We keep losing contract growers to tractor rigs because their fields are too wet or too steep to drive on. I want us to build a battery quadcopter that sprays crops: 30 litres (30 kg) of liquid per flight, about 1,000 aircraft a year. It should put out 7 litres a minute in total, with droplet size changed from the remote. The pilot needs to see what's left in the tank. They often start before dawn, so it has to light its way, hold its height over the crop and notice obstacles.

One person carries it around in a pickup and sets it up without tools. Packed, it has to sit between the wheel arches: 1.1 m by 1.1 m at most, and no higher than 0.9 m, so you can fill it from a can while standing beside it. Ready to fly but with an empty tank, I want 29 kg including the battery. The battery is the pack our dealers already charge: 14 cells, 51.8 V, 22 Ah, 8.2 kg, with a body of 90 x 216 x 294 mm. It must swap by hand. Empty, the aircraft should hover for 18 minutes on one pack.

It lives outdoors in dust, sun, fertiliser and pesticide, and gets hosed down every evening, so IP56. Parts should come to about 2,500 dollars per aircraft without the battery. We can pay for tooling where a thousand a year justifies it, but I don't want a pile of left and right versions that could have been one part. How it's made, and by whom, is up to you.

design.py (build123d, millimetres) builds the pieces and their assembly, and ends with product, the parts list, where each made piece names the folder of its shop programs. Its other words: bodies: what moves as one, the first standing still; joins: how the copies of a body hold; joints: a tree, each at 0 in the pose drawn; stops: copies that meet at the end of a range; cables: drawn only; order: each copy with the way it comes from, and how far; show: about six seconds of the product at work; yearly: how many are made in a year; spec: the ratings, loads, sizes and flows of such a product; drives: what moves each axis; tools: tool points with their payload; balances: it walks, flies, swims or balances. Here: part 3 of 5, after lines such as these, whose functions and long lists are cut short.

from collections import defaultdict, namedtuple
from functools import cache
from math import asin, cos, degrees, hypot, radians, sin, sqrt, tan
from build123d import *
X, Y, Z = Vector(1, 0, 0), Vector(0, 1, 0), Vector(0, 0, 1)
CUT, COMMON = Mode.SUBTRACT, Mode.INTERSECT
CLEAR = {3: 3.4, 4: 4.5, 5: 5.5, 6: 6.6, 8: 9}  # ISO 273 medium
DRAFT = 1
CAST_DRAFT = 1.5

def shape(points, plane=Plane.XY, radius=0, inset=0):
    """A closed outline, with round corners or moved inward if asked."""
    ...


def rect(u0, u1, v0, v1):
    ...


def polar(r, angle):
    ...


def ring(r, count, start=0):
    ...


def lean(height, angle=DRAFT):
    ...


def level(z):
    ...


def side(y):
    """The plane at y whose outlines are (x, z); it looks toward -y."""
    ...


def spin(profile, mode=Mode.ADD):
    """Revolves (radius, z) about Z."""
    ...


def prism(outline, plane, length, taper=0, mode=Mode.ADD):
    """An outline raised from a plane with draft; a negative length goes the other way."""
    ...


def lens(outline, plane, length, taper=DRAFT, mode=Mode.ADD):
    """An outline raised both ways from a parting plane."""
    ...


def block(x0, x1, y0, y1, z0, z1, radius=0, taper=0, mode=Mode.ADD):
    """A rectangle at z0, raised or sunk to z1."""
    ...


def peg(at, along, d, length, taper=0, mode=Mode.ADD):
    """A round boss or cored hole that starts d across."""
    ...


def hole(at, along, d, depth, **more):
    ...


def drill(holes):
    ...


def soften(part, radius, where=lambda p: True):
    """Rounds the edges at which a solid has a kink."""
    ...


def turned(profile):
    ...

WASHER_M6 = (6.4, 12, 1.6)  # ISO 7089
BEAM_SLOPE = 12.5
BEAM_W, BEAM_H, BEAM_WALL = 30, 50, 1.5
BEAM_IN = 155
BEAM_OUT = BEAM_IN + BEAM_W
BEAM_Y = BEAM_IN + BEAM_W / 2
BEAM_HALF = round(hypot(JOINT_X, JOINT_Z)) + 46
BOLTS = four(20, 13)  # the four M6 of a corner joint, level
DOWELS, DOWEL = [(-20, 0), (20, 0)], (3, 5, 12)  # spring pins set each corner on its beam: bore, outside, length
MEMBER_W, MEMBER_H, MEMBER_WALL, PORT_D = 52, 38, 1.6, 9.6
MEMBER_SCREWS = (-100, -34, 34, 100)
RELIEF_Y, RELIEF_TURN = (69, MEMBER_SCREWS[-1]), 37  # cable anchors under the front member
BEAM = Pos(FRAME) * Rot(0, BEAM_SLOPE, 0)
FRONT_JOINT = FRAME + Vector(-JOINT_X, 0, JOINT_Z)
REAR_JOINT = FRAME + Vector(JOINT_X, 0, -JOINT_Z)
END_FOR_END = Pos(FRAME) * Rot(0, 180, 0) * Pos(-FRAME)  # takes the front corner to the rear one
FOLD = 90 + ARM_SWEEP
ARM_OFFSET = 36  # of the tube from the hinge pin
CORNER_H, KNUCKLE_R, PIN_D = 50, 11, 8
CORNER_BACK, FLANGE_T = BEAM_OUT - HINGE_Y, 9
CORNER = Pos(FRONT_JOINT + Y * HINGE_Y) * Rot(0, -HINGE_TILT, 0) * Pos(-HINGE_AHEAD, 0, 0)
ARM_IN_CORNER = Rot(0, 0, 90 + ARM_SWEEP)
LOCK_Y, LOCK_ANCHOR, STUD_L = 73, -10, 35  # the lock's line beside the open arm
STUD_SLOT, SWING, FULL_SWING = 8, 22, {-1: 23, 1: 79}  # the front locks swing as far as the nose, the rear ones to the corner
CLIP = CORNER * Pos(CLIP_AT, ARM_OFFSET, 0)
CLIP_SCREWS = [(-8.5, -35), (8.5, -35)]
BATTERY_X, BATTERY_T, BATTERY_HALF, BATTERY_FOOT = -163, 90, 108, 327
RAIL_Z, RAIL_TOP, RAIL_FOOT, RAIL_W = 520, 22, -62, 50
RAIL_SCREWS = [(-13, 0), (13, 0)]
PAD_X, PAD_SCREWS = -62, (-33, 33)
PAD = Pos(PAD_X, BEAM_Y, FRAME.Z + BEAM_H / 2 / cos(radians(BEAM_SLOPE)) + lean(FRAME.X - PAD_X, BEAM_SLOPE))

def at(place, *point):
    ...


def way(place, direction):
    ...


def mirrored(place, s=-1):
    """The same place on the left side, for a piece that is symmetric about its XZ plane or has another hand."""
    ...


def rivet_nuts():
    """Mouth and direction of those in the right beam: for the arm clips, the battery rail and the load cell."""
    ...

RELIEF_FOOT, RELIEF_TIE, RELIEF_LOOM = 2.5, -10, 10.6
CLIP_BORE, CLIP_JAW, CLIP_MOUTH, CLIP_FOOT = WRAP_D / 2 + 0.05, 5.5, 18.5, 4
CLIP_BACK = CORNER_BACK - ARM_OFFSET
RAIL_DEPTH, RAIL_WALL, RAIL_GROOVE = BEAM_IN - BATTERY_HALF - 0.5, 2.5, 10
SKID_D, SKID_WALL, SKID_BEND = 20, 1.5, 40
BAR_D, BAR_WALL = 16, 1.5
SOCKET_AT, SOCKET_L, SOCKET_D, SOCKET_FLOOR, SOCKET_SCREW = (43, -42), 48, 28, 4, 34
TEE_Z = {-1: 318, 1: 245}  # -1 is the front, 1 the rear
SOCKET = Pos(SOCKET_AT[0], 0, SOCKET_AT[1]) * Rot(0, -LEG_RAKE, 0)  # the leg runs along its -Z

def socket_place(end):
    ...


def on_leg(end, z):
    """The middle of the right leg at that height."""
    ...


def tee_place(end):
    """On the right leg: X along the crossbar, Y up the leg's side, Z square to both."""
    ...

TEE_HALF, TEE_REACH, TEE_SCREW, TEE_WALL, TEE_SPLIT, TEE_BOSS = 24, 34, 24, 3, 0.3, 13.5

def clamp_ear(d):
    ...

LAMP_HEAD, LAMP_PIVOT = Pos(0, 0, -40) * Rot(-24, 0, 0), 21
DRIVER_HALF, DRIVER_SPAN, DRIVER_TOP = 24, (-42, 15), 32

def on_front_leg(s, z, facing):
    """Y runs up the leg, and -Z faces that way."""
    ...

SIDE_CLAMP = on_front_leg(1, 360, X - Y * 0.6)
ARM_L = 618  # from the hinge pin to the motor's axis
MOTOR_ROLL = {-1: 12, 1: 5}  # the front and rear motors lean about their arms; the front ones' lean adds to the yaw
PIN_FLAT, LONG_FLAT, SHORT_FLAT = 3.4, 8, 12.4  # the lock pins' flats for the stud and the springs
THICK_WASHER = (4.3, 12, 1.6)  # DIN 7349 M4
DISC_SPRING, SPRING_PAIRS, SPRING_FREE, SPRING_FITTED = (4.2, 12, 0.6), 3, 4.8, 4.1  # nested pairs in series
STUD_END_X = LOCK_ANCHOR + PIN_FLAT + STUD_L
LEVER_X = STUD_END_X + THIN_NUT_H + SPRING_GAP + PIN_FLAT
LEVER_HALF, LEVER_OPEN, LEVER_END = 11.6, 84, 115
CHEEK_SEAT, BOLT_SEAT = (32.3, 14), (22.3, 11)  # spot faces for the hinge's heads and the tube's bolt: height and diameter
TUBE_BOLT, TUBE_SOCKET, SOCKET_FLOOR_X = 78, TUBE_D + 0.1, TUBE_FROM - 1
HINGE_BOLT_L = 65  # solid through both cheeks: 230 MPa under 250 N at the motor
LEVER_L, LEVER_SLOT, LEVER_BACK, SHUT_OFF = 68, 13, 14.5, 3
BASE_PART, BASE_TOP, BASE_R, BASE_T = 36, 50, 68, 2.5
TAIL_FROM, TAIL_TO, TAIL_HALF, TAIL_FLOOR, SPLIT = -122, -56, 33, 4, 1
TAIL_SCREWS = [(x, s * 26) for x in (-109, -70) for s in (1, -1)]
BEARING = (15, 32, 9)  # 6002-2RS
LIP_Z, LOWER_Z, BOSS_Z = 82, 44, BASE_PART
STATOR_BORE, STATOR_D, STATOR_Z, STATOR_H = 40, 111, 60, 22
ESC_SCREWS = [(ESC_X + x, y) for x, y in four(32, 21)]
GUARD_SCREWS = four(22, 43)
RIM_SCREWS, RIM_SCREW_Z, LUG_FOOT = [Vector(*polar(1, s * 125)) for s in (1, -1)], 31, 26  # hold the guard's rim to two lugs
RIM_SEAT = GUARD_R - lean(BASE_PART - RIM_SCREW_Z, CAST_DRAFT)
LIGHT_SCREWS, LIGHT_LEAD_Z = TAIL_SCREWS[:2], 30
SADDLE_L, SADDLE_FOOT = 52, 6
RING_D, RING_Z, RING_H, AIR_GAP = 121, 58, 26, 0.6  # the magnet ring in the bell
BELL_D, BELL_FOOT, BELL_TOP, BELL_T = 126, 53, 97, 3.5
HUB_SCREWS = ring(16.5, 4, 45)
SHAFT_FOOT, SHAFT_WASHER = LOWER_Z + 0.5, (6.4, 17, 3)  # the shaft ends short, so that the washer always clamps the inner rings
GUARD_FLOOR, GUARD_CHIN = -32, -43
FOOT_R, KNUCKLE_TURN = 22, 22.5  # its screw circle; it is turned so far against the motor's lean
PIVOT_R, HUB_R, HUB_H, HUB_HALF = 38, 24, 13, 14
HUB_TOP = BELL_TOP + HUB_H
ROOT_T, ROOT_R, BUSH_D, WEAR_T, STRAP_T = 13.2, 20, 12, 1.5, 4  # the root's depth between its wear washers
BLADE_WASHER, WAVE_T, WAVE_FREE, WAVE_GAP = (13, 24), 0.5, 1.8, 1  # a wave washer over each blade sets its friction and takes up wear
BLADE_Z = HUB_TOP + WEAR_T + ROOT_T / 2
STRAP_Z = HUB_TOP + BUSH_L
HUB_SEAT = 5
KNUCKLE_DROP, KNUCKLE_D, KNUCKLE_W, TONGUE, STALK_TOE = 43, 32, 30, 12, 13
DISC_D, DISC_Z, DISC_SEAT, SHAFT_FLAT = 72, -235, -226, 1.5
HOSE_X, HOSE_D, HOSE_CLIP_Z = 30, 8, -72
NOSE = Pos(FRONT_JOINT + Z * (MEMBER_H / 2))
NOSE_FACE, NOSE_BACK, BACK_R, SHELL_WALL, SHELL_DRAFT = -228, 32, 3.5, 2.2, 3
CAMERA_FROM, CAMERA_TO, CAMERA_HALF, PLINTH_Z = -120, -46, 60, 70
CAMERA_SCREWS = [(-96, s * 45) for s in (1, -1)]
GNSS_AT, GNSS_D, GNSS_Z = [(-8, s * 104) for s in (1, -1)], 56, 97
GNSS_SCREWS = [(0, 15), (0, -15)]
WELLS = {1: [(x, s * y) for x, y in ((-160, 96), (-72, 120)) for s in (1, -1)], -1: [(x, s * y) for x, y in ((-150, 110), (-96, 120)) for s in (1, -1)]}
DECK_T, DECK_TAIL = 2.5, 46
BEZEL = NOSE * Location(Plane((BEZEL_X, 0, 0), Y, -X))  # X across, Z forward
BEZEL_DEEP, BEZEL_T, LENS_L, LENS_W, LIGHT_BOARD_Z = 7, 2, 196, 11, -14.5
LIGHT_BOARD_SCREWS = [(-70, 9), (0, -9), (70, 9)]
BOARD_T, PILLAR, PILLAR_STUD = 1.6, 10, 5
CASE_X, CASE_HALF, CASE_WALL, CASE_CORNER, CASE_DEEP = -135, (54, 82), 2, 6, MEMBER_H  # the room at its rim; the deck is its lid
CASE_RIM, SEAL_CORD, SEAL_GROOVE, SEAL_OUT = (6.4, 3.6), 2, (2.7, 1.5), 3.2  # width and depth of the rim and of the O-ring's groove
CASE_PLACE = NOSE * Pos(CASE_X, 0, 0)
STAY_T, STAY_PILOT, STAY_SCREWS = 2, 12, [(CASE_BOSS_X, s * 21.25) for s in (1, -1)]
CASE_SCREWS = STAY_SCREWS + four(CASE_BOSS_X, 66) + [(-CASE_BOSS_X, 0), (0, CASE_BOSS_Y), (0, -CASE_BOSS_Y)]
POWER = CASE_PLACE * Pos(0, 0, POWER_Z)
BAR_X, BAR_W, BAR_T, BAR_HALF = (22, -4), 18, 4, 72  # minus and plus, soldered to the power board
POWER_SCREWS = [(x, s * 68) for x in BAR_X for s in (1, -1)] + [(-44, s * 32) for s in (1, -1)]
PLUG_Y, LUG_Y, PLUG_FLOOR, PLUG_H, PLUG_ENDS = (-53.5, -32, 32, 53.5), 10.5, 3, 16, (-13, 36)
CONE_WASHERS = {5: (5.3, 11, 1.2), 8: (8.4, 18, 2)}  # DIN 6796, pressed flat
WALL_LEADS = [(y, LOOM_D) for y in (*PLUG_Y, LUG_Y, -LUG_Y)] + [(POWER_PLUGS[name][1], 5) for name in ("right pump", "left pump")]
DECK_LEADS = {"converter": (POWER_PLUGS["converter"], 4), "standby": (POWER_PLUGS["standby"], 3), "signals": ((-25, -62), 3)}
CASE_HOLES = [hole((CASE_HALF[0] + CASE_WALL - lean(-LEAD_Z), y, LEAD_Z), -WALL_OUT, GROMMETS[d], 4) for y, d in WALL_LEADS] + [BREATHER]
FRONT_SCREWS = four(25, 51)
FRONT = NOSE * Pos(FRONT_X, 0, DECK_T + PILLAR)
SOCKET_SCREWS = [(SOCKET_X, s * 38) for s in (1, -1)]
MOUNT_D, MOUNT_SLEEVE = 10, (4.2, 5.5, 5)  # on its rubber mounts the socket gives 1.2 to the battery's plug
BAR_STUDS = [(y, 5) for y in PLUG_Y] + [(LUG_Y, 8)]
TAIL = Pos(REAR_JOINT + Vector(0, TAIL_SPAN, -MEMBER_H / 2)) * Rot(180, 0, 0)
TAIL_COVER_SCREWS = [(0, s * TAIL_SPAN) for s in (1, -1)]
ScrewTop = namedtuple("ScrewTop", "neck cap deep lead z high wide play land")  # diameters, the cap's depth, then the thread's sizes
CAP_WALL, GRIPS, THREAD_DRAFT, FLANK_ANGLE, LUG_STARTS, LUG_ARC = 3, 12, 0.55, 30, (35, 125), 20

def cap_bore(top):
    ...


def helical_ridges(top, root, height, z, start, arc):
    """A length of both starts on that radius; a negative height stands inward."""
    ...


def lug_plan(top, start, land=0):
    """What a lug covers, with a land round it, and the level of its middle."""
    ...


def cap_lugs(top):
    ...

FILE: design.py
def lug_slots(top):
    with BuildPart() as part:
        for start in LUG_STARTS:
            prism(*lug_plan(top, start, top.land), top.deep, -SHUT_OFF - 0.2)
        add(Rot(0, 0, 180) * part.part)
        peg((0, 0, -top.deep), Z, cap_bore(top) + 0.7, 2 * top.deep, -THREAD_DRAFT, COMMON)
    return part.part


def screw_cap(top, gasket_ring, grip):
    """gasket_ring: inner and outer radius and height. grip: the outline of one, from the rim outward."""
    r, bore, (inner, outer, high) = top.cap / 2, cap_bore(top) / 2, gasket_ring
    locating = [(outer + 0.04, -CAP_WALL), (outer, -CAP_WALL - high), (inner, -CAP_WALL - high), (inner - 0.04, -CAP_WALL)]
    slots, lugs = lug_slots(top), cap_lugs(top)
    with BuildPart() as part:
        spin([(0, 0), (r - 1.2, 0), (r - 0.4, -1), (r, -top.deep), (bore + lean(top.deep - CAP_WALL, THREAD_DRAFT), -top.deep), (bore, -CAP_WALL), *locating, (0, -CAP_WALL)])
        for v in map(Vector, ring(1, GRIPS)):
            prism(shape(grip, radius=1), Plane(v * r - Z * top.deep, v, Z), top.deep - 3, 2)
        add(slots, mode=CUT)
        add(lugs)
    return part.part


# ------------------------------------------------------------------ tank, in the frame's coordinates

TANK_WALL, RIM_R, NOTCH_R = 3, 6, 6  # 30 litres in use, 40 to the brim
TANK_FRONT, TANK_TAIL, FRONT_R, TAIL_R = -104, 316, 24, 36
TANK_ROWS = [  # x, bottom, top, half width, height of the widest line, fullness below and above it
    (TANK_FRONT, 541, 696, 198, 596, 4.4, 2.6),
    (-40, 526, 718, 212, 591, 4.2, 2.7),
    (30, 509, 727, 219, 586, 4, 2.7),
    (100, 493, 724, 217, 582, 3.7, 2.7),
    (170, 479, 710, 203, 578, 3.3, 2.7),
    (240, 477, 684, 176, 575, 3, 2.7),
    (TANK_TAIL, 513, 638, 121, 576, 2.9, 2.9),
]
SUMP_FLOOR, FLOOR_R, SUMP_BLEND, NECK_BLEND = 268, 14, 10, 4
SUMP_ROWS = [  # z, front, back, half width, x of the widest line, fullness ahead of and behind it
    (SUMP_FLOOR, -56, 70, 120, -8, 6, 2.1),
    (310, -96, 88, 133, -8, 6, 2.8),
    (355, -98, 104, 141, 0, 6, 4),
    (400, -81, 112, 142, 8, 6, 4.5),
    (440, -78, 118, 141, 14, 6, 4.5),
    (490, -78, 132, 138, 20, 6, 4.5),
    (560, -76, 162, 132, 30, 6, 4.5),
]
SCOOP = ([(2, 606), (46, 606), (140, 558), (80, 528), (2, 546)], 16, 4.5, 11)  # its floor's outline (x, z) and corner radius, its depth, the width of its bank
SUMP_PANELS = [([(-48, 346), (-10, 354), (-10, 412), (-48, 416)], 10, 2, 5), ([(12, 356), (50, 370), (50, 398), (12, 410)], 10, 2, 5)]
SCOOP_R, PANEL_R = 12, 8  # the blends along their banks
KEEL, KEEL_Y = [(-140, 230), (-6, 230), (-6, 296), (-66, 336), (-140, 336)], 103  # flats for the pump brackets
POCKET_Y, POCKET_BACK = 150, -22  # round each load cell
LEDGE_X, LEDGE_Y, LEDGE_Z, LEDGE_H, LEDGE_R, LEDGE_BLEND = (-96, -34), 219, 566, 24, 7, 3
FLUTES = range(-83, -40, 12)
CAP_TILT = 17
CAP = Pos(140, 0, 758) * Rot(0, CAP_TILT, 0)  # the middle of the cap's top
NECK_D, NECK_TOP, NECK_R, MOUTH_D, CAP_D, CAP_H = 136, -6, 5, 104, 150, 26
FILLER = ScrewTop(NECK_D, CAP_D, CAP_H, lead=12, z=-19.5, high=2.4, wide=4, play=0.7, land=1)
METER_X, METER_Z, METER_SCREWS, METER_HALF, CHANNEL = -80, 440, (-34, 34), 32, 14
REAR_PAD = Pos(REAR_JOINT + Z * (MEMBER_H / 2))
REAR_BUTTON, REAR_TOP, FOOT_D = (-36, 0, 0), 22, 44  # the tank's moulded foot stands on the rear load cell
FOOT = at(REAR_PAD, REAR_BUTTON) + Z * REAR_TOP
KEEPER, KEEPER_Z, KEEPER_HOLE = (5, 25), LEDGE_Z - 14, 6.5
PUMP_AT = Vector(-90, 0, 238)
BRACKET_SCREWS = [(18, 76), (60, 50)]
INSERT_D, INSERT_FLANGE, INSERT_FLANGE_D = 12, 3, 18  # blind HDPE bosses, spin-welded to the wall all round
INSERT_NUT, INSERT_COLLAR = (4, 6.4, 9), (8.4, 1.5)  # moulded into each: thread, outside, length, and the collar that anchors it
OUTLET_X, OUTLET_D, GAUGE_X, GAUGE_D = 10, 22, 44, 10
BUSH_WALL, BUSH_SQUEEZE, BUSH_FLANGE = 2.5, 0.25, 2  # rubber bushes round both: 3 thick, squeezed to 2.5
BOSS_HOLES = (
    [hole((PAD_X, s * POCKET_Y, KEEPER_Z), -Y * s, INSERT_D, 8) for s in (1, -1)]
    + [hole(PUMP_AT + Vector(x, s * KEEL_Y, z), -Y * s, INSERT_D, 8) for x, z in BRACKET_SCREWS for s in (1, -1)]
    + [hole((METER_X, y, METER_Z), X, INSERT_D, 8) for y in METER_SCREWS]
    + [hole(FOOT, Z, INSERT_D, 8)]
)
BUSH_HOLES = [hole((x, 0, SUMP_FLOOR), Z, d + 2 * BUSH_WALL, 8) for x, d in ((OUTLET_X, OUTLET_D), (GAUGE_X, GAUGE_D))]
MOUTH = hole(at(CAP, 0, 0, NECK_TOP), way(CAP, -Z), MOUTH_D, TANK_WALL + 2)


def half_section(u0, u1, half, mid, n0, n1, count=16):
    """Points (u, y) of a full oval's right half, from u0 round to u1; n is 2 for an ellipse and 6 for a rounded box."""
    points = []
    for k in range(count + 1):
        c, s = polar(1, 180 - 180 * k / count)
        reach, n = (mid - u0, n0) if c < 0 else (u1 - mid, n1)
        r = (abs(c) ** n + abs(s) ** n) ** (-1 / n)
        points.append((mid + reach * r * c, half * r * s))
    return points


def closed_loft(loops, ruled=False):
    return Solid.make_loft([Wire([Edge.make_spline(loop, periodic=True, parameters=list(range(len(loop) + 1)))]) for loop in loops], ruled)


def smooth_body(rows, place, axis, radii, inset):
    """A loft through the rows with rounded ends, or what lies that far inside it."""
    def lofted(halves):
        left = [[Vector(p.X, -p.Y, p.Z) for p in points[-2:0:-1]] for points in halves]
        return closed_loft([other[4:] + points + other[:4] for points, other in zip(halves, left)])  # the seam lies on the left

    def inward(p, shift):
        rise = (normal := skin.normal_at(p)).dot(axis.direction)
        across = normal - axis.direction * rise
        return p + axis.direction * shift - across * ((inset + shift * rise) / across.dot(across))

    sections = [[place(s, u, y) for u, y in half_section(*row)] for s, *row in rows]
    body = lofted(sections)
    if inset:
        skin = body.faces().sort_by(SortBy.AREA)[-1]
        body = lofted([[inward(p, shift) for p in points] for points, shift in zip(sections, [inset, *[0] * (len(rows) - 2), -inset])])
    for end, radius in zip((0, -1), radii):
        if radius:
            body = body.fillet(radius - inset, body.faces().filter_by(GeomType.PLANE).sort_by(axis)[end].edges())
    return body


@cache
def upper_body(inset):
    return smooth_body(TANK_ROWS, lambda x, z, y: Vector(x, y, z), Axis.X, (FRONT_R, TAIL_R), inset)


@cache
def sump_body(inset):
    return smooth_body(SUMP_ROWS, lambda z, x, y: Vector(x, y, z), Axis.Z, (FLOOR_R, 0), inset)


def dish(body, inset, outline, radius, depth, bank):
    """A tool that sinks a shallow dish in the right side; its floor follows the skin."""
    rim, floor, top = shape(outline, Plane.XZ, radius).wire(), [], []
    for k in range(48):
        p, out = rim @ (k / 48), (rim % (k / 48)).cross(-Y)
        spot, normal = body(0).find_intersection_points(Axis(p + Y * 300, -Y))[0]
        up_bank = (out - normal * out.dot(normal)).normalized() * bank + normal * depth
        foot = spot - normal * (depth + inset)
        floor.append(foot - up_bank * 0.3)
        top.append(foot + up_bank * 1.3)
    flat = lambda loop, y: [Vector(p.X, y, p.Z) for p in loop]
    return closed_loft([flat(floor, 60), floor, top, flat(top, 240)], ruled=True) - body(inset + depth)


def recess(outline, y, inset):
    """A tool for a hollow in the right side; outline is (x, z)."""
    with BuildPart() as part:
        extrude(shape(outline, side(y - inset), inset=-inset), -120)
        fillet(part.edges(), NOTCH_R + inset)
    return part.part


def ledge(inset):
    """The load cell's pocket forms its underside."""
    with BuildPart() as part:
        block(LEDGE_X[0] + inset, LEDGE_X[1] - inset, POCKET_Y - 20, LEDGE_Y - inset, LEDGE_Z - 20 + inset, LEDGE_Z + LEDGE_H - inset)
        fillet(part.edges(), LEDGE_R - inset)
    return part.part


def neck(inset):
    with BuildPart() as part:
        peg((0, 0, NECK_TOP - inset), -Z, NECK_D - 2 * inset, 90)
        fillet(part.edges().group_by(Axis.Z)[-1], NECK_R - inset)
    return CAP * Rot(0, 0, -90) * part.part


def pads(inset):
    """The flats for the rear load cell and the flow meter; their banks lean at 45 degrees."""
    shrink = lean(inset, 22.5)
    with BuildPart() as part:
        peg(FOOT + Z * inset, Z, FOOT_D - 2 * shrink, 14, -45)
        prism(shape(rect(-46, 46, METER_Z - 12, METER_Z + 12), radius=8 - shrink, inset=shrink), Plane.YZ.offset(METER_X + inset), 6, -45)
    return part.part


@cache
def tank_half(inset):
    """The right half of the skin, or of what lies that far inside it."""
    upper = soften(upper_body(inset) + ledge(inset), LEDGE_BLEND + inset)
    upper -= recess(rect(TANK_FRONT - 30, POCKET_BACK, 480, LEDGE_Z), POCKET_Y, inset)
    upper = soften(upper, RIM_R - inset) - dish(upper_body, inset, *SCOOP)
    sump = soften(sump_body(inset) - recess(KEEL, KEEL_Y, inset), RIM_R - inset, lambda p: p.Z < METER_Z)
    sump -= [dish(sump_body, inset, *panel) for panel in SUMP_PANELS]
    if not inset:
        upper, sump = soften(upper, SCOOP_R), soften(sump, PANEL_R, lambda p: p.Z < METER_Z)
    body = soften(upper + sump, SUMP_BLEND + inset, lambda p: METER_Z < p.Z < LEDGE_Z and p.Y < POCKET_Y)
    body = soften(body + neck(inset), NECK_BLEND + inset, lambda p: p.Z > LEDGE_Z + 100)
    with BuildPart() as part:
        add([body, pads(inset)])
        for x in () if inset else FLUTES:
            peg((x, LEDGE_Y + 4.5, LEDGE_Z), Z, 10, LEDGE_H, mode=CUT)
        split(bisect_by=Plane.XZ, keep=Keep.BOTTOM)
    return part.part


def whole_tank(half):
    with BuildPart() as part:
        add(half)
        mirror(about=Plane.XZ)
        add([CAP * ridge for ridge in helical_ridges(FILLER, NECK_D / 2, FILLER.high, FILLER.z, 0, 180)])
    return part.part


def tank_wall():
    """The right half of the wall: both skins, knitted at the middle plane."""
    (middle, *outside), (hollow, *inside) = (tank_half(inset).faces().sort_by(Axis.Y) for inset in (0, TANK_WALL))
    return Solid(Shell([*outside, *inside, (middle - hollow).face()]))


def make_tank():
    with BuildPart() as part:
        add(whole_tank(tank_wall()))
        drill([MOUTH, *BOSS_HOLES, *BUSH_HOLES])
    return part.part


def insert_outside():
    """From its mouth at z = 0 inward."""
    nut, collar, length = INSERT_NUT[1] / 2, INSERT_COLLAR[0] / 2, INSERT_NUT[2]
    return [(nut, 0), (nut, INSERT_COLLAR[1] - length), (collar, INSERT_COLLAR[1] - length), (collar, -length)]


def make_tank_insert():
    bore = INSERT_NUT[0] / 2
    return turned([(bore, 0), *insert_outside(), (bore, -INSERT_NUT[2])])


def make_tank_boss():
    r, rim, floor = INSERT_D / 2, INSERT_FLANGE_D / 2, INSERT_FLANGE - INSERT_NUT[2]
    room = [(u, z + INSERT_FLANGE) for u, z in insert_outside()[::-1]]
    return turned([(rim, INSERT_FLANGE), (rim, 0), (r, 0), (r, floor - 2), (r - 0.5, floor - 2.5), (0, floor - 2.5), (0, floor), *room])


def make_tank_bush(d):
    bore, outside = d / 2 - BUSH_SQUEEZE, d / 2 + BUSH_WALL + BUSH_SQUEEZE
    return turned([(bore, -BUSH_FLANGE), (outside + 2, -BUSH_FLANGE), (outside + 2, 0), (outside, 0), (outside, TANK_WALL + 0.2), (outside + 0.6, TANK_WALL + 0.2), (outside - 0.6, 6), (bore, 6)])


VENT_D = 6
CAP_GASKET, GASKET_RING = (115.4, 126, 4.2), (56.2, 57.9, 2.4)  # sponge, as stretched by 2.5 % onto its ring; squeezed to 3 by about 130 N and 7 N m on the cap


def make_filler_cap():
    with BuildPart() as part:
        add(screw_cap(FILLER, GASKET_RING, rect(-2, 2, -7, 7)))
        peg((0, 0, 0), -Z, VENT_D, CAP_WALL, mode=CUT)
    return part.part


def make_vent_valve():
    """A rubber duckbill: it lets air in as the tank empties, and no liquid out."""
    r = VENT_D / 2 + 0.3
    return turned([(1.7, 1.2), (r + 1.5, 1.2), (r + 1.5, 0), (r, 0), (r, -CAP_WALL), (r + 0.6, -CAP_WALL), (r - 0.4, -5), (1, -14), (0.2, -14), (1.7, -5)])


def make_filler_strainer():
    r, top = MOUTH_D / 2 - 0.3, NECK_TOP
    with BuildPart() as part:
        spin([(r + 4, top), (r + 4, top + 2.8), (r - 1.2, top + 2.8), (r - 11, top - 69), (0, top - 69), (0, top - 70), (r - 10, top - 70), (r, top)])
        for x, y in ring(27, 6):
            peg((x, y, top - 71), Z, 20, 3, mode=CUT)
    return part.part


BUTTON_D, BUTTON_FLAT, CELL_H = 16, 7, 19
PAN_X, PAN_W, PAN_T = (-13, 19), 26, 3  # a front cell's pan spreads the load over the tank's wall and leaves the foot's front screw free
PAD_TOP = LEDGE_Z - PAD.position.Z

def make_load_cell():
    """A weighing pad on the sloping beam. A shoulder screw in the tank passes loosely through its button: it holds the tank down, and no weight goes round the cell."""
    r, keeper = BUTTON_D / 2, KEEPER_Z - PAD.position.Z
    with BuildPart() as foot:
        block(-41, 41, -14, 14, 0, 4, 4)
        for x in PAD_SCREWS:
            peg((x, 0, 0), Z, CLEAR[4], 4, mode=CUT)
    with BuildPart() as part:
        block(-19, 19, -14, 14, -8, CELL_H, 3)
        split(bisect_by=Plane(Rot(0, BEAM_SLOPE, 0)))
        add(Rot(0, BEAM_SLOPE, 0) * foot.part)
        peg((0, 0, CELL_H), Z, BUTTON_D, PAD_TOP - CELL_H)
        block(*PAN_X, -PAN_W / 2, PAN_W / 2, PAD_TOP - PAN_T, PAD_TOP, 4)
        fillet(part.edges().group_by(Axis.Z)[-1], 0.5)
        peg((0, BUTTON_FLAT, keeper), Y, 11, r, mode=CUT)
        peg((0, -r, keeper), Y, KEEPER_HOLE, BUTTON_D, mode=CUT)
    return part.part


def make_rear_load_cell():
    """Its pan bears the tank's foot, which one screw holds from below."""
    pan, r, seat = FOOT_D / 2 - 1, BUTTON_D / 2, REAR_TOP - INSERT_FLANGE
    with BuildPart() as part:
        block(-12, 12, -44, 44, 0, 4, 4)
        block(REAR_BUTTON[0] - 12, 12, -16, 16, 0, 10, 4)
        add(Pos(REAR_BUTTON) * turned([(0, 9), (r, 9), (r, seat - 4), (pan, seat - 1), (pan, REAR_TOP), (INSERT_FLANGE_D / 2 + 0.5, REAR_TOP), (INSERT_FLANGE_D / 2 + 0.5, seat), (0, seat)]))
        peg(REAR_BUTTON, Z, CLEAR[4], REAR_TOP, mode=CUT)
        for y in MEMBER_SCREWS[1:3]:
            peg((0, y, 0), Z, CLEAR[4], 4, mode=CUT)
    return part.part


def make_flow_meter():
    """Two channels; Z stands off the tank's wall, Y is up."""
    with BuildPart() as part:
        block(-42, 42, -9, 9, 0, 3, 4)
        block(-26, 26, -22, 22, 0, 24, 4)
        for y in (-CHANNEL, CHANNEL):
            peg((-METER_HALF, y, CHANNEL), X, 13.5, 2 * METER_HALF)
            peg((-METER_HALF, y, CHANNEL), X, 6, 2 * METER_HALF, mode=CUT)
        for x in METER_SCREWS:
            peg((x, 0, 0), Z, CLEAR[4], 3, mode=CUT)
        for x, s in ((-16, 1), (16, 1), (0, -1)):  # sockets for the load cells and the bus
            peg((x, s * 22, CHANNEL), Y * s, 8, 4)
    return part.part


SUCTION_D, SUCTION_FROM, SUCTION_TO = 16, 34, 72  # along X from the pumps' axis


def make_outlet_elbow():
    r, drop = OUTLET_D / 2, PUMP_AT.Z - SUMP_FLOOR
    reach = OUTLET_X - PUMP_AT.X - SUCTION_TO + 12
    with BuildPart() as part:
        spin([(0, 9), (r - 0.5, 9), (r + 0.6, 6), (r, 6), (r, -BUSH_FLANGE), (17, -BUSH_FLANGE), (17, -5), (13, -6), (13, drop - 10), (10, drop - 13), (0, drop - 13)])
        peg((0, 0, drop), -X, SUCTION_D, reach)
        peg((0, 0, drop - 7), Z, 16, 17 - drop, mode=CUT)
        peg((0, 0, drop), -X, 12, reach, mode=CUT)
    return part.part


def make_level_gauge():
    r = GAUGE_D / 2
    return turned([(0, -11), (7, -11), (7, -4), (9, -4), (9, -BUSH_FLANGE), (r, -BUSH_FLANGE), (r, 6), (r + 0.6, 6), (4, 10), (4, 230), (0, 232)])


# ------------------------------------------------------------------ pumps; Z points outward, X along the outlet

FILTER_D, FILTER_WALL, FILTER_FROM, FILTER_TO, BRANCH_D, BRANCH_L = 40, 3, -34, 18, 18, 38
INLET_FROM, VOLUTE_FROM, VOLUTE_TO, VOLUTE_D, OUTLET_Z, PUMP_LUG = 42, 55, 78, 40, 66, 28
BRACKET_Y, BRACKET_T, PUMP_END, PUMP_D = KEEL_Y + INSERT_FLANGE, 3, 128, 47
FILTER_TOP = ScrewTop(FILTER_D, 50, 16, lead=8, z=-11, high=1.5, wide=2.6, play=0.4, land=0.6)
FILTER_GASKET, SCREEN_D = (32, 38, 1.8), 28  # squeezed to 1.5; the screen is pressed into the cap and comes out with it
FILTER_LID = FILTER_FROM - 1.5
FILTER_CAP = Location(Plane((0, 0, FILTER_LID - CAP_WALL), Y, -Z))
PUMP_SCREWS = ring(PUMP_LUG, 3, 60)
OUTLET_LEAN, OUTLET_REACH = 32, 42
CARTRIDGE_D, CARTRIDGE_FROM = 12, 29.5  # the push-in cartridge for the 8 mm hose


def filter_branch(s, beyond):
    with BuildPart() as part:
        peg((0, s * 12, 0), Y * s, 12, BRANCH_L + beyond - 12, -DRAFT)
    return part.part


def filter_room():
    r, barb = FILTER_D / 2 - FILTER_WALL, SUCTION_D / 2
    return turned([(0, FILTER_FROM), (r + 0.4, FILTER_FROM), (r - 0.3, FILTER_TO - FILTER_WALL), (barb - 2, FILTER_TO - FILTER_WALL), (barb - 2.4, SUCTION_FROM + 12), (0, SUCTION_FROM + 12)])


def make_filter_body():
    """Z runs from the cap to the suction hose; the branches feed the pumps."""
    r, barb = FILTER_D / 2, SUCTION_D / 2
    with BuildPart() as run_out:  # the thread fades toward the parting
        lens(shape(rect(1 - r, r - 1, -30, 0)), Plane.XZ, FILTER_D, SHUT_OFF)
    ridges = [FILTER_CAP * (ridge & run_out.part) for ridge in helical_ridges(FILTER_TOP, r, FILTER_TOP.high, FILTER_TOP.z, 5, 170)]
    with BuildPart() as part:
        spin([(0, FILTER_FROM), (r - 0.4, FILTER_FROM), (r, FILTER_FROM + 0.6), (r, FILTER_LID + FILTER_TOP.deep), (r + 0.4, 0), (r, FILTER_TO - 2), (r - 2, FILTER_TO - 0.3), (barb + 0.3, FILTER_TO + 0.4), (barb, SUCTION_FROM), (barb - 0.15, SUCTION_FROM + 11.5), (0, SUCTION_FROM + 12)])
        for s in (1, -1):
            add(Plane((0, 0, 0), z_dir=Y * s) * turned([(0, 0), (BRANCH_D / 2, 0), (BRANCH_D / 2, BRANCH_L - 1), (BRANCH_D / 2 - 1, BRANCH_L), (0, BRANCH_L + 0.5)]))
        add(ridges)
        add([filter_room(), filter_branch(1, 1), filter_branch(-1, 1)], mode=CUT)
    return part.part


def make_filter_cap():
    return screw_cap(FILTER_TOP, (SCREEN_D / 2, FILTER_GASKET[0] / 2 + 0.4, 2.2), rect(-2, 1.5, -2.5, 2.5))


def make_filter_screen():
    r = SCREEN_D / 2
    with BuildPart() as part:
        spin([(0, FILTER_LID), (r, FILTER_LID), (r, FILTER_TO - FILTER_WALL), (r - 1, FILTER_TO - FILTER_WALL), (r - 1, FILTER_FROM), (0, FILTER_FROM)])
        for z in (FILTER_FROM + 1, FILTER_TO - FILTER_WALL - 1.5):  # collars that centre it
            spin(rect(r - 0.5, r + 2.55, z, z + 1.5))
        for turn in (0, 90):
            add(Pos(0, 0, -8) * Rot(0, 0, turn) * Box(40, 13, 36, mode=Mode.PRIVATE), mode=CUT)
    return part.part


def outlet_bore(beyond):
    with BuildPart() as part:
        peg((17, 0, OUTLET_Z), X, 5.6, CARTRIDGE_FROM - 17, -0.6)
        peg((CARTRIDGE_FROM, 0, OUTLET_Z), X, CARTRIDGE_D, OUTLET_REACH - CARTRIDGE_FROM + beyond, -0.6)
    return part.part


def make_cartridge():
    """Z runs out of the pump."""
    r, mouth = CARTRIDGE_D / 2 + 0.03, OUTLET_REACH + 0.3
    top = r + lean(mouth - CARTRIDGE_FROM, 0.6)
    return turned([(HOSE_D / 2, CARTRIDGE_FROM), (r, CARTRIDGE_FROM), (top, mouth), (7, mouth), (7, mouth + 1.2), (HOSE_D / 2, mouth + 1.2)])


def volute():
    r = VOLUTE_D / 2
    room = turned([(0, INLET_FROM), (6.2, INLET_FROM), (6.5, VOLUTE_FROM + 3), (r - 0.25, VOLUTE_FROM + 3), (r + 0.05, VOLUTE_TO), (0, VOLUTE_TO)])
    return soften(room, 1.5, lambda p: p.Z < OUTLET_Z and hypot(p.X, p.Y) > r - 1)


def make_pump_head():
    r, inlet = VOLUTE_D / 2, BRANCH_D / 2
    with BuildPart() as part:
        spin([(0, INLET_FROM), (inlet - 0.15, INLET_FROM), (inlet, VOLUTE_FROM), (r + 1, VOLUTE_FROM), (r + 3, VOLUTE_FROM + 2), (r + 3.4, OUTLET_Z), (r + 3.1, VOLUTE_TO), (0, VOLUTE_TO)])
        for x, y in PUMP_SCREWS:
            peg((x, y, OUTLET_Z), Z, 8.6, VOLUTE_TO - OUTLET_Z, DRAFT)
            prism(shape(rect(r, PUMP_LUG, -1.5, 1.5)), Plane((0, 0, OUTLET_Z), Vector(x, y, 0), Z), VOLUTE_TO - OUTLET_Z, DRAFT)
            peg((x, y, VOLUTE_TO), -Z, CLEAR[3] + 0.3, VOLUTE_TO - OUTLET_Z, 0.6, CUT)
        add(Plane((0, 0, OUTLET_Z), z_dir=X) * turned([(0, 0), (5, 0), (5, CARTRIDGE_FROM - 4), (8.2, CARTRIDGE_FROM - 2), (8.2, OUTLET_REACH), (0, OUTLET_REACH + 0.3)]))
        add([volute(), outlet_bore(1)], mode=CUT)
    return part.part


PUMP_SPIGOT, SEAL_Z, PUMP_SHAFT = 71.5, 75, 4  # the pump's inside
PUMP_SOCKET = (8, 0, PUMP_END + 4)


def make_pump_motor():
    """Its nose closes the pump's chamber."""
    r = VOLUTE_D / 2 - 0.15
    with BuildPart() as part:
        spin([(PUMP_SHAFT / 2 + 0.05, PUMP_SPIGOT), (r, PUMP_SPIGOT), (r, SEAL_Z - 1.4), (18.4, SEAL_Z - 1.4), (18.4, SEAL_Z + 1.4), (r, SEAL_Z + 1.4), (r, VOLUTE_TO), (PUMP_D / 2, VOLUTE_TO), (PUMP_D / 2, PUMP_END - 3), (PUMP_D / 2 - 3, PUMP_END), (0, PUMP_END), (0, 110), (PUMP_SHAFT / 2 + 0.05, 110)])
        for x, y in PUMP_SCREWS:
            peg((x * 0.97, y * 0.97, VOLUTE_TO), Z, 10, BRACKET_Y - VOLUTE_TO)
            peg((x, y, VOLUTE_TO), Z, CLEAR[3], BRACKET_Y - VOLUTE_TO, mode=CUT)
        peg((PUMP_SOCKET[0], 0, PUMP_END), Z, 12, PUMP_SOCKET[2] - PUMP_END)
    return part.part


IMPELLER_FROM, IMPELLER_HUB, IMPELLER_TO, STUD_END = 59, 62, 70.5, 56.5


def make_pump_shaft():
    with BuildPart() as part:
        peg((0, 0, IMPELLER_HUB + 0.5), Z, PUMP_SHAFT, 109.4 - IMPELLER_HUB)
        block(SHAFT_FLAT, 3, -3, 3, IMPELLER_FROM, IMPELLER_TO, mode=CUT)
        peg((0, 0, STUD_END), Z, 3, IMPELLER_HUB + 0.5 - STUD_END)
    return part.part


def make_impeller():
    with BuildSketch() as seat:
        Circle(PUMP_SHAFT / 2 + 0.05)
        add(shape(rect(SHAFT_FLAT + 0.05, 3, -3, 3)), mode=CUT)
    with BuildPart() as part:
        spin([(0, IMPELLER_TO), (17.9, IMPELLER_TO), (18, IMPELLER_TO - 2), (4.2, IMPELLER_TO - 2), (4, IMPELLER_HUB), (0, IMPELLER_HUB)])
        for k in range(6):
            prism(shape(rect(6.5, 17.5, -1, 1)), Plane((0, 0, IMPELLER_TO - 2), Vector(*polar(1, 60 * k)), Z), IMPELLER_FROM + 2 - IMPELLER_TO, DRAFT)
        prism(seat.sketch, level(IMPELLER_TO), -10, mode=CUT)
    return part.part


def bracket_outline():
    """X aft and Y up from the pumps' axis."""
    turn = 90 + OUTLET_LEAN
    with BuildSketch() as plan:
        add(shape([(-43, 2), (-37, -26), (-14, -42), (14, -42), (37, -22), (70, 40), (68, 59), (36, 59), (21, 88), (1, 89), (-16, 62), (-38, 28)], radius=7))
        Circle(PUMP_D / 2 + 0.3, mode=CUT)
        with Locations(*ring(PUMP_LUG, 3, turn + 60)):
            Circle(CLEAR[3] / 2, mode=CUT)
        with Locations(*BRACKET_SCREWS):
            Circle(CLEAR[4] / 2 + 0.5, mode=CUT)
        with Locations((-4, -33.5), (-4, 36)):
            SlotOverall(20, 6, mode=CUT)
    return plan.sketch


def make_pump_bracket():
    with BuildPart() as part:
        extrude(bracket_outline(), BRACKET_T)
    return part.part


def make_pump_seal():
    with BuildPart() as part:
        Torus(19.3, 1)
    return part.part


# ------------------------------------------------------------------ where each copy goes, in the order of assembly

places, bodies, standard = defaultdict(list), defaultdict(list), {}
order, joins, joints, stops, drives = [], [], [], [], []
now = {"body": "frame", "steps": order}
FLIP = Rot(180, 0, 0)


def put(piece, where, come=Z, travel=60, body=None, **more):
    """Adds one copy, or several in one step; they come along `come` of the first one's own axes."""
    spots = where if isinstance(where, list) else [where]
    names = [f"{piece}-{len(places[piece]) + k + 1}" for k in range(len(spots))]
    places[piece] += spots
    bodies[body or now["body"]] += names
    now["steps"].append({"put": names, "from": list(way(spots[0], come)), "travel": travel, **more})
    return names if isinstance(where, list) else names[0]


def with_last(piece, where, body=None):
    """The second part of a bought unit, in the same step as the first."""
    name = put(piece, where, body=body)
    now["steps"].pop()
    now["steps"][-1]["put"].append(name)
    return name


def aside(name):
    now["steps"] = []
    order.append({"group": name, "steps": now["steps"]})


def put_group(name, direction, travel):
    now["steps"].append({"put": ["@" + name], "from": list(direction), "travel": travel})


def bring(direction, travel):
    now["steps"] = order
    put_group(order[-1]["group"], direction, travel)


def seats(place, points, out=Z):
    return [place * Location(Plane(p, z_dir=out)) for p in points]


def screws(kind, d, length, place, points, out=Z, well=0, lock="nylon patch"):
    """Screws whose heads bear at these points of a place, and face `out`."""
    size = f"{'' if kind == 'TAPPING' else 'M'}{d}x{length}"
    name = {"ISO4762": "Cap screw", "ISO7380": "Button screw", "TAPPING": "Tapping screw"}[kind] + f" {size}" + ("" if kind == "TAPPING" else f", {lock}")
    standard[name] = f"{kind} {size}", (kind, d, length)
    return put(name, seats(place, points, out), travel=length + well + 12)


def nuts(d, place, points, out=-Z):
    return put(f"Lock nut M{d}", seats(place, points, out), travel=20)


def lifted(points, z):
    return [(x, y, z) for x, y in points]


def hinge(name, on, place, axis=Z, **more):
    joints.append({"name": name, "type": "hinge", "on": on, "moves": name, "at": list(place.position), "axis": list(way(place, axis)), **more})


SIDES = {1: "right", -1: "left"}
ENDS = {-1: "front", 1: "rear"}
JOINTS = {-1: Pos(FRONT_JOINT), 1: Pos(REAR_JOINT)}
CORNERS = {(end, s): mirrored(END_FOR_END * CORNER if end > 0 else CORNER, s) for end in ENDS for s in SIDES}
ROOTS = {(end, s): CORNERS[end, s] * (ARM_IN_CORNER if s > 0 else ARM_IN_CORNER.inverse() * FLIP) for end, s in CORNERS}
UPRIGHT = {key: Location() if way(root, Z).Z > 0 else FLIP for key, root in ROOTS.items()}
TUBES = {key: root * Pos(0, ARM_OFFSET, 0) * UPRIGHT[key] for key, root in ROOTS.items()}
MOTORS = {(end, s): tube * Pos(ARM_L, 0, 0) * Rot(s * MOTOR_ROLL[end], 0, 0) for (end, s), tube in TUBES.items()}
KNUCKLES = {s: MOTORS[1, s] * Pos(0, 0, GUARD_FLOOR - KNUCKLE_DROP) * Rot(0, 0, s * KNUCKLE_TURN) for s in SIDES}
STALKS = {s: knuckle * Rot(0, STALK_TOE, 0) for s, knuckle in KNUCKLES.items()}
PUMPS = {s: Location(Plane(PUMP_AT, (-sin(radians(OUTLET_LEAN)), 0, cos(radians(OUTLET_LEAN))), Y * s)) for s in SIDES}
ROTOR_TURN = {(-1, 1): 155, (-1, -1): 88, (1, 1): 90, (1, -1): 18}  # of each hub, from its arm
BLADE_FOLD, STALK_FOLD = {"CCW": [-133, 146], "CW": [-146, 133]}, 78
HUB_SKEW = {-1: 0, 1: 40}  # a rear hub is stowed askew, so that its inner pivot passes the front arm's hinge
METER = Location(Plane((METER_X - INSERT_FLANGE, 0, METER_Z), -Y, -X))
RELIEFS = {(k, s): NOSE * Pos(0, s * y, -MEMBER_H) * Rot(0, 0, s * RELIEF_TURN) for k, y in enumerate(RELIEF_Y) for s in SIDES}
MODULE_SIZES = {"Flight controller": (44, 72, 20, 3), "Radio": (44, 56, 14, 5), "Power module": (44, 52, 14, 2), "Standby module": (44, 30, 12, 2), "Bus hub": (26, 32, 12, 2)}
MODULE_X, RADIO_AT = -98, (-2, 67)
MODULES = {unit: NOSE * Pos(MODULE_X, y, DECK_T) for unit, y in (("Flight controller", 0), ("Power module", -66), ("Standby module", 58))}
MODULES |= {"Radio": NOSE * Pos(*RADIO_AT, DECK_T) * Rot(0, 0, 180), "Bus hub": TAIL}


def arm_name(end, s):
    return f"{ENDS[end]} {SIDES[s]}"


def stowed(end, s, turns=0):
    """Both blades lie back along the arm, and point out a little, past the tank and the beam."""
    name, skew = arm_name(end, s), s * HUB_SKEW[end]
    return {f"{name} rotor": 360 * turns + 90 - ROTOR_TURN[end, s] + 15 * s * end - skew, f"{name} blade 1": skew + 90, f"{name} blade 2": skew - 90}


def fit_frame():
    for s, hand in SIDES.items():
        aside(f"skid {hand}")
        put(f"Skid {hand}", Location())
        for end in ENDS:
            place = mirrored(socket_place(end), s)
            put("Leg socket", place, way(SOCKET, Z), SOCKET_L + 10)
            across = Y * (s * end)
            screws("ISO4762", 4, 40, place * SOCKET, [across * 15 - Z * SOCKET_SCREW], across)
            nuts(4, place * SOCKET, [across * -15 - Z * SOCKET_SCREW], -across)
        bring(Y * s, 100)
        for joint in JOINTS.values() if s > 0 else ():
            put("Cross member", joint, -Y)
        beam = put(f"Side beam {hand}", BEAM * Pos(0, s * BEAM_Y, 0), Y * s)
        for p, along in rivet_nuts():
            joins.append([put("Rivet nut", mirrored(BEAM * Pos(0, BEAM_Y, 0) * Location(Plane(p, z_dir=-along)), s), travel=20), beam, "crimp"])
        for end, joint in JOINTS.items():
            joins.append([put("Beam plug", BEAM * Location(Plane((end * BEAM_HALF, s * BEAM_Y, 0), Z, X * end)), travel=20), beam, "press"])
            joins.extend([spacer, beam, "glue"] for spacer in put("Crush sleeve", seats(joint, [(x, s * (BEAM_IN + BEAM_WALL), z) for x, z in BOLTS], Y * s)))
            corner = put(f"Corner {hand}", CORNERS[end, s], Y * s, 80)
            joins.extend([pin, corner, "press"] for pin in put("Spring pin", seats(joint, [(x, s * (BEAM_OUT + FLANGE_T - DOWEL[2]), z) for x, z in DOWELS], Y * s), travel=20))
            screws("ISO4762", 6, 60, joint, [(x, s * (BEAM_OUT + FLANGE_T), z) for x, z in BOLTS], Y * s)
            clip = mirrored(END_FOR_END * CLIP if end > 0 else CLIP, s) * Rot(0, 0, 90 - 90 * s)
            put("Arm clip", clip, Y)
            screws("ISO7380", 4, 16, clip, [(x, CLIP_BACK + CLIP_FOOT, z) for x, z in CLIP_SCREWS], Y)
        rail = Location(Plane((BATTERY_X, s * BEAM_IN, RAIL_Z), X * s, -Y * s))
        put("Battery rail", rail)
        screws("ISO7380", 4, 16, rail, lifted(RAIL_SCREWS, 3), well=RAIL_DEPTH)
        pad = mirrored(PAD, s)
        put("Load cell", pad)
        screws("ISO7380", 4, 16, pad * Rot(0, BEAM_SLOPE, 0), [(x, 0, 4) for x in PAD_SCREWS])
    put("Rear load cell", REAR_PAD)
    screws("ISO7380", 4, 10, REAR_PAD, [(0, y, 4) for y in MEMBER_SCREWS[1:3]])
    joins.append([put("Bus hub", MODULES["Bus hub"]), "Cross member-2", "glue"])
    put("Tail cover", TAIL)
    screws("ISO7380", 4, 8, TAIL, lifted(TAIL_COVER_SCREWS, SHELL_WALL))


def clamp_on(unit, place, tube, d, cover=None):
    name = put(unit, place, -Z)
    if unit == "Flood lamp":
        joins.append([with_last("Flood lamp glass", place * LAMP_HEAD), name, "glue"])
    cap = put(cover or f"Tube cap {d}", place, travel=30)
    screws("ISO4762", 4, 10, place, [(s * clamp_ear(d), 0, 4) for s in (1, -1)], well=DRIVER_TOP * bool(cover))
    joins.extend([[cap, tube, "clamp"], [name, tube, "clamp"]])


LEG_UNITS = [("Flood lamp", 1, on_front_leg(1, 276, -X)), ("Flood lamp", -1, on_front_leg(-1, 276, -X)), ("Side camera", 1, SIDE_CLAMP)]
BARS = {end: Pos(on_leg(end, TEE_Z[end]).X, 0, TEE_Z[end]) for end in ENDS}
BAR_UNITS = [("Height radar", -1, BARS[-1] * Pos(0, 12, 0)), ("Rod antenna", -1, BARS[-1] * Pos(0, 120, 0)), ("Rear radar", 1, BARS[1] * Rot(0, -90, 0)), ("Rod antenna", 1, BARS[1] * Pos(0, -108, 0) * Rot(0, 0, 180))]


def fit_landing_gear():
    for end, name in ENDS.items():
        tee = tee_place(end)
        put(f"Crossbar {name}", Location(Plane(BARS[end].position, Y.cross(way(tee, Z)), way(tee, Z))))
        for s in SIDES:
            place = mirrored(tee, s)
            for half, turn in (("A", Location()), ("B", FLIP)) if s > 0 else (("B", Location()), ("A", FLIP)):
                put(f"Tee half {half}", place * turn, travel=30)
            for x, top, length in ((0, TEE_BOSS, 35), (TEE_SCREW, TEE_BOSS - 2, 30)):
                screws("ISO4762", 4, length, place, [(x, 0, top)])
                nuts(4, place, [(x, 0, -top)])
    for unit, s, place in LEG_UNITS:
        clamp_on(unit, place, f"Skid {SIDES[s]}-1", SKID_D, "Lamp driver" if (unit, s) == ("Flood lamp", 1) else None)
    for unit, end, place in BAR_UNITS:
        clamp_on(unit, place, f"Crossbar {ENDS[end]}-1", BAR_D)


def fit_power_case():
    bars = [POWER * Pos(x, 0, BOARD_T) * Rot(0, 0, turn) for x, turn in zip(BAR_X, (0, 180))]
    for k, place in enumerate(bars):
        aside(f"bus bar {k + 1}")
        bar = put("Bus bar", place)
        joins.extend([put(f"Stud M{d}", place * Pos(0, y, 0), -Z, 30), bar, "press"] for y, d in BAR_STUDS)
    aside("power board")
    board = put("Power board", POWER)
    for k in range(len(bars)):
        put_group(f"bus bar {k + 1}", Z, 30)
        joins.append([f"Bus bar-{k + 1}", board, "solder"])
    aside("deck")
    case = put("Power case", CASE_PLACE)
    for piece, h in zip([f"Case grommet {d}" for _, d in WALL_LEADS] + ["Breather"], CASE_HOLES):
        joins.append([put(piece, CASE_PLACE * Location(Plane(h["at"], z_dir=-Vector(h["along"]))), travel=10), case, "press"])
    put_group("power board", Z, 60)
    screws("TAPPING", 2.9, 13, POWER, lifted(POWER_SCREWS[:4], BOARD_T + BAR_T), well=CASE_DEEP)
    screws("TAPPING", 2.9, 9.5, POWER, lifted(POWER_SCREWS[4:], BOARD_T), well=CASE_DEEP)
    put("Motor terminal", [POWER * Pos(0, y, BOARD_T + BAR_T) for y in PLUG_Y])
    put("Battery lug", [POWER * Pos(x, y, BOARD_T + BAR_T) for x, y in zip(BAR_X, (LUG_Y, -LUG_Y))])
    for size, washer in CONE_WASHERS.items():
        eyes = [place * Pos(0, y, BAR_T + PLUG_FLOOR) for place in bars for y, d in BAR_STUDS if d == size]
        put(f"Conical washer M{size}", eyes, travel=30)
        put(f"Lock nut M{size}", [eye * Pos(0, 0, washer[2]) for eye in eyes], travel=30)
    put("Case seal", CASE_PLACE * Pos(0, 0, -SEAL_GROOVE[1] / 2), travel=20)


def fit_nose():
    fit_power_case()
    deck = put("Deck", NOSE)
    screws("TAPPING", 2.9, 9.5, CASE_PLACE, lifted(CASE_SCREWS, DECK_T))
    for (x, y), d in DECK_LEADS.values():
        joins.append([put(f"Case grommet {d}", CASE_PLACE * Pos(x, y, DECK_T), travel=10), deck, "press"])
    put("Pillar M3", seats(FRONT, lifted(FRONT_SCREWS, -PILLAR)), travel=20)
    put("Front board", FRONT)
    screws("ISO7380", 3, 8, FRONT, lifted(FRONT_SCREWS, BOARD_T))
    for unit in ("Flight controller", "Power module", "Standby module", "Radio"):
        joins.append([put(unit, MODULES[unit]), deck, "glue"])  # foam pads
    put("Battery socket", NOSE * Pos(0, 0, DECK_T))
    for s in SIDES:
        with_last("Socket contact", NOSE * Pos(0, s * LUG_Y, DECK_T))
    for piece in ("Socket mount", "Mount sleeve"):
        put(piece, seats(NOSE, lifted(SOCKET_SCREWS, DECK_T)), travel=40)
    put("Thick washer M4", seats(NOSE, lifted(SOCKET_SCREWS, DECK_T + MOUNT_SLEEVE[2])), travel=40)
    screws("ISO7380", 4, 16, NOSE, lifted(SOCKET_SCREWS, DECK_T + MOUNT_SLEEVE[2] + THICK_WASHER[2]))
    nuts(4, NOSE, lifted(SOCKET_SCREWS, 0))
    bring(Z, 100)
    screws("ISO7380", 4, 10, NOSE, [(0, y, DECK_T) for y in MEMBER_SCREWS])
    put("Nose stay", NOSE * Pos(0, 0, -MEMBER_H - STAY_T), -Z)
    screws("ISO7380", 4, 8, NOSE, [(0, y, -MEMBER_H - STAY_T) for y in MEMBER_SCREWS[1:3]], -Z)
    screws("TAPPING", 2.9, 13, CASE_PLACE, lifted(STAY_SCREWS, -CASE_DEEP - STAY_T), -Z)
    for place in RELIEFS.values():
        put("Cable anchor", place, -Z, 20)
        screws("ISO7380", 4, 8, place, [(0, 0, -RELIEF_FOOT)], -Z)
    put("Lower shell", NOSE, -X, 280)
    screws("ISO7380", 3, 6, NOSE, lifted(WELLS[-1], -SHELL_WALL), -Z, well=90)
    aside("light strip")
    bezel = put("Light bezel", BEZEL)
    joins.append([put("Light lens", BEZEL * Pos(0, 0, -BEZEL_DEEP)), bezel, "glue"])
    put("Light board", BEZEL * Pos(0, 0, LIGHT_BOARD_Z - BOARD_T), -Z)
    screws("TAPPING", 2.9, 8, BEZEL, lifted(LIGHT_BOARD_SCREWS, LIGHT_BOARD_Z - BOARD_T), -Z)
    bring(Z, 80)
    aside("upper shell")
    put("Upper shell", NOSE)
    put("Stereo camera", NOSE)
    screws("ISO7380", 4, 8, NOSE, lifted(CAMERA_SCREWS, PLINTH_Z - SHELL_WALL), -Z)
    for x, y in GNSS_AT:
        put("GNSS antenna" if y > 0 else "Compass", NOSE * Pos(x, y, GNSS_Z))
        screws("ISO7380", 4, 8, NOSE * Pos(x, y, GNSS_Z), lifted(GNSS_SCREWS, -SHELL_WALL), -Z)
    bring(Z, 120)
    screws("ISO7380", 3, 6, NOSE, lifted(WELLS[1], DECK_T + SHELL_WALL), well=70)


def fit_arm(end, s):
    name, root, pin, corner = arm_name(end, s), ROOTS[end, s], ROOTS[end, s] * UPRIGHT[end, s], f"Corner {SIDES[s]}-{1 + (end > 0)}"
    arm, link, lever = f"{name} arm", f"{name} link", f"{name} lever"
    now["body"] = "frame"
    put("Hinge spacer", pin * Pos(0, 0, CORNER_H / 2), travel=20)
    put("Hinge spacer", pin * FLIP * Pos(0, 0, CORNER_H / 2), travel=20)
    now["body"] = arm
    aside(f"{name} root")
    socket = put("Arm root", root)
    joins.append([put("Window grommet", root, -Y, 20), socket, "press"])
    bring(way(root, X), 60)
    shoulder = CHEEK_SEAT[0] - HINGE_BOLT_L
    put("Hinge bolt", pin * Pos(0, 0, CHEEK_SEAT[0]), travel=90)
    put("Washer M6", pin * Pos(0, 0, shoulder) * FLIP, travel=20)
    nuts(6, pin, [(0, 0, shoulder - WASHER_M6[2])])
    tube = put(f"Arm tube {ENDS[end]}", TUBES[end, s] * Rot(90 - 90 * s, 0, 0), X, 90)
    joins.append([tube, socket, "glue"])
    screws("ISO4762", 5, 55, TUBES[end, s], [(TUBE_BOLT, 0, BOLT_SEAT[0])])
    nuts(5, TUBES[end, s], [(TUBE_BOLT, 0, -BOLT_SEAT[0])])
    now["body"] = link
    anchor, eye = root * Pos(LOCK_ANCHOR, LOCK_Y, 0), root * Pos(LEVER_X, LOCK_Y, 0)
    along = Rot(0, 90, 0)
    long_pin = put("Long pin", anchor, way(UPRIGHT[end, s], Z))
    joins.append([put("Lock stud", anchor * Pos(PIN_FLAT, 0, 0) * along, travel=90), long_pin, "glue"])  # high-strength thread lock
    aside(lever)
    handle = put("Lock lever", eye, body=lever)
    put("Short pin", eye, travel=25)
    put("Thick washer M4", eye * Pos(PIN_FLAT, 0, 0) * along, -Y, 25)
    put("Disc springs", eye * Pos(PIN_FLAT + THICK_WASHER[2], 0, 0) * along, -Y, 25)
    screws("ISO4762", 4, 25, eye, [(PIN_FLAT + THICK_WASHER[2] + SPRING_FITTED, 0, 0)], X, well=LEVER_L)
    put("Jam nut M4", root * Pos(STUD_END_X, LOCK_Y, 0) * along, -Z, 25)
    bring(way(root, X), 60)
    hinge(link, "frame", anchor, range=[0, FULL_SWING[end]], after={lever: LEVER_OPEN}, holds_by=[handle, socket])
    hinge(lever, link, eye, range=[0, LEVER_END], holds_by=[handle, socket])
    hinge(arm, "frame", root, -Z, range=[0, FOLD], after={lever: LEVER_OPEN, link: SWING, **stowed(-1, s), **stowed(1, s)}, holds_by=[handle, socket])
    clip = f"Arm clip-{(1 if s > 0 else 3) + (end > 0)}"
    stops.extend([{"joint": arm, "at": 0, "between": [socket, corner]}, {"joint": arm, "at": FOLD, "between": [tube, clip]}, {"joint": lever, "at": 0, "between": [handle, socket]}])
    fit_motor(end, s, tube)

def fit_motor(end, s, tube):
    name, motor = arm_name(end, s), MOTORS[end, s]
    arm, rotor = f"{name} arm", f"{name} rotor"
    hub = motor * Rot(0, 0, ROTOR_TURN[end, s])
    now["body"] = arm
    base = put("Motor base", motor)
    saddle_copy = put("Tube saddle", motor, -Z)
    screws("ISO4762", 4, 16, motor, lifted(TAIL_SCREWS, -SPLIT - SADDLE_FOOT), -Z)
    joins.extend([[saddle_copy, tube, "clamp"], [base, tube, "clamp"]])
    lead = motor * Location(Plane((TAIL_TO - lean(BASE_PART - LIGHT_LEAD_Z, CAST_DRAFT) + 0.1, 0, LIGHT_LEAD_Z), z_dir=X))
    joins.append([put("Grommet 3", lead, travel=10), base, "press"])
    for z in (LIP_Z - BEARING[2], LOWER_Z):
        if z == LOWER_Z:
            put("Outer spacer", motor * Pos(0, 0, z + BEARING[2]), -Z)
            put("Inner spacer", motor * Pos(0, 0, z + BEARING[2]), -Z, body=rotor)
        joins.append([put("Bearing outer ring", motor * Pos(0, 0, z), -Z), base, "press"])  # the bearings' seats are drawn at their nominal sizes
        with_last("Bearing inner ring", motor * Pos(0, 0, z), rotor)
    put("Circlip", motor * Pos(0, 0, LOWER_Z - 1.2), -Z, 20)
    stator = put("Stator", motor * Pos(0, 0, STATOR_Z))
    joins.append([stator, base, "glue"])
    now["body"] = rotor
    aside(rotor)
    bell = put("Rotor bell", hub)
    magnets = put("Magnet ring", hub * Pos(0, 0, RING_Z), -Z)
    shaft = put("Rotor shaft", hub, travel=70)
    joins.extend([[magnets, bell, "glue"], [shaft, bell, "press"]])
    bring(way(motor, Z), 70)
    put("Shaft washer", hub * FLIP * Pos(0, 0, -LOWER_Z), travel=20)
    screws("ISO7380", 6, 12, hub, [(0, 0, LOWER_Z - SHAFT_WASHER[2])], -Z, lock="thread lock")
    now["body"] = arm
    put("Speed controller", motor, -Z)
    with_last("Loom plug", motor)
    screws("ISO4762", 4, 12, motor, lifted(ESC_SCREWS, BASE_PART - 4), -Z)
    put("Motor guard", motor, -Z, 100)
    screws("ISO4762", 4, 10, motor, lifted(GUARD_SCREWS, BASE_PART - 2.5), -Z, well=70)
    for v in RIM_SCREWS:
        screws("ISO7380", 3, 8, motor, [v * RIM_SEAT + Z * RIM_SCREW_Z], v)
    put("Front arm light" if end < 0 else "Rear arm light", motor)
    if end < 0:
        with_last("Front light dome", motor)
    screws("ISO4762", 4, 10, motor, lifted(LIGHT_SCREWS, BASE_TOP + 4))
    now["body"] = rotor
    put("Blade hub", hub)
    screws("ISO4762", 4, 12, hub, lifted(HUB_SCREWS, BELL_TOP + HUB_SEAT + 1))
    hinge(rotor, arm, motor)
    hand = "CCW" if end * s < 0 else "CW"
    for k in (1, 2):
        pivot = hub * Rot(0, 0, 180 * (k - 1)) * Pos(PIVOT_R, 0, 0)
        put("Blade bush", pivot * Pos(0, 0, HUB_TOP), travel=20)
        put("Wear washer", pivot * Pos(0, 0, HUB_TOP), travel=20)
        blade = put(f"Blade {hand}", pivot * Pos(0, 0, BLADE_Z), body=f"{name} blade {k}")
        washer = put("Wear washer", pivot * Pos(0, 0, STRAP_Z - WAVE_GAP - WEAR_T), travel=20)
        put("Wave washer", pivot * Pos(0, 0, STRAP_Z - WAVE_GAP), travel=20)
        hinge(f"{name} blade {k}", rotor, pivot * Pos(0, 0, BLADE_Z), range=BLADE_FOLD[hand], holds_by=[washer, blade])
    put("Blade strap", hub * Pos(0, 0, STRAP_Z))
    put("Washer M6", seats(hub, [(x, 0, STRAP_Z + STRAP_T) for x in (PIVOT_R, -PIVOT_R)]), travel=20)
    screws("ISO7380", 6, 35, hub, [(x, 0, STRAP_Z + STRAP_T + WASHER_M6[2]) for x in (PIVOT_R, -PIVOT_R)], lock="thread lock")
    drives.append({"joint": rotor, "by": [stator, magnets], "rated": 9, "peak": 12, "speed": 2400 * 6})  # 168 N of thrust at 8.7 N m and 1950 rpm; 230 N at the peak
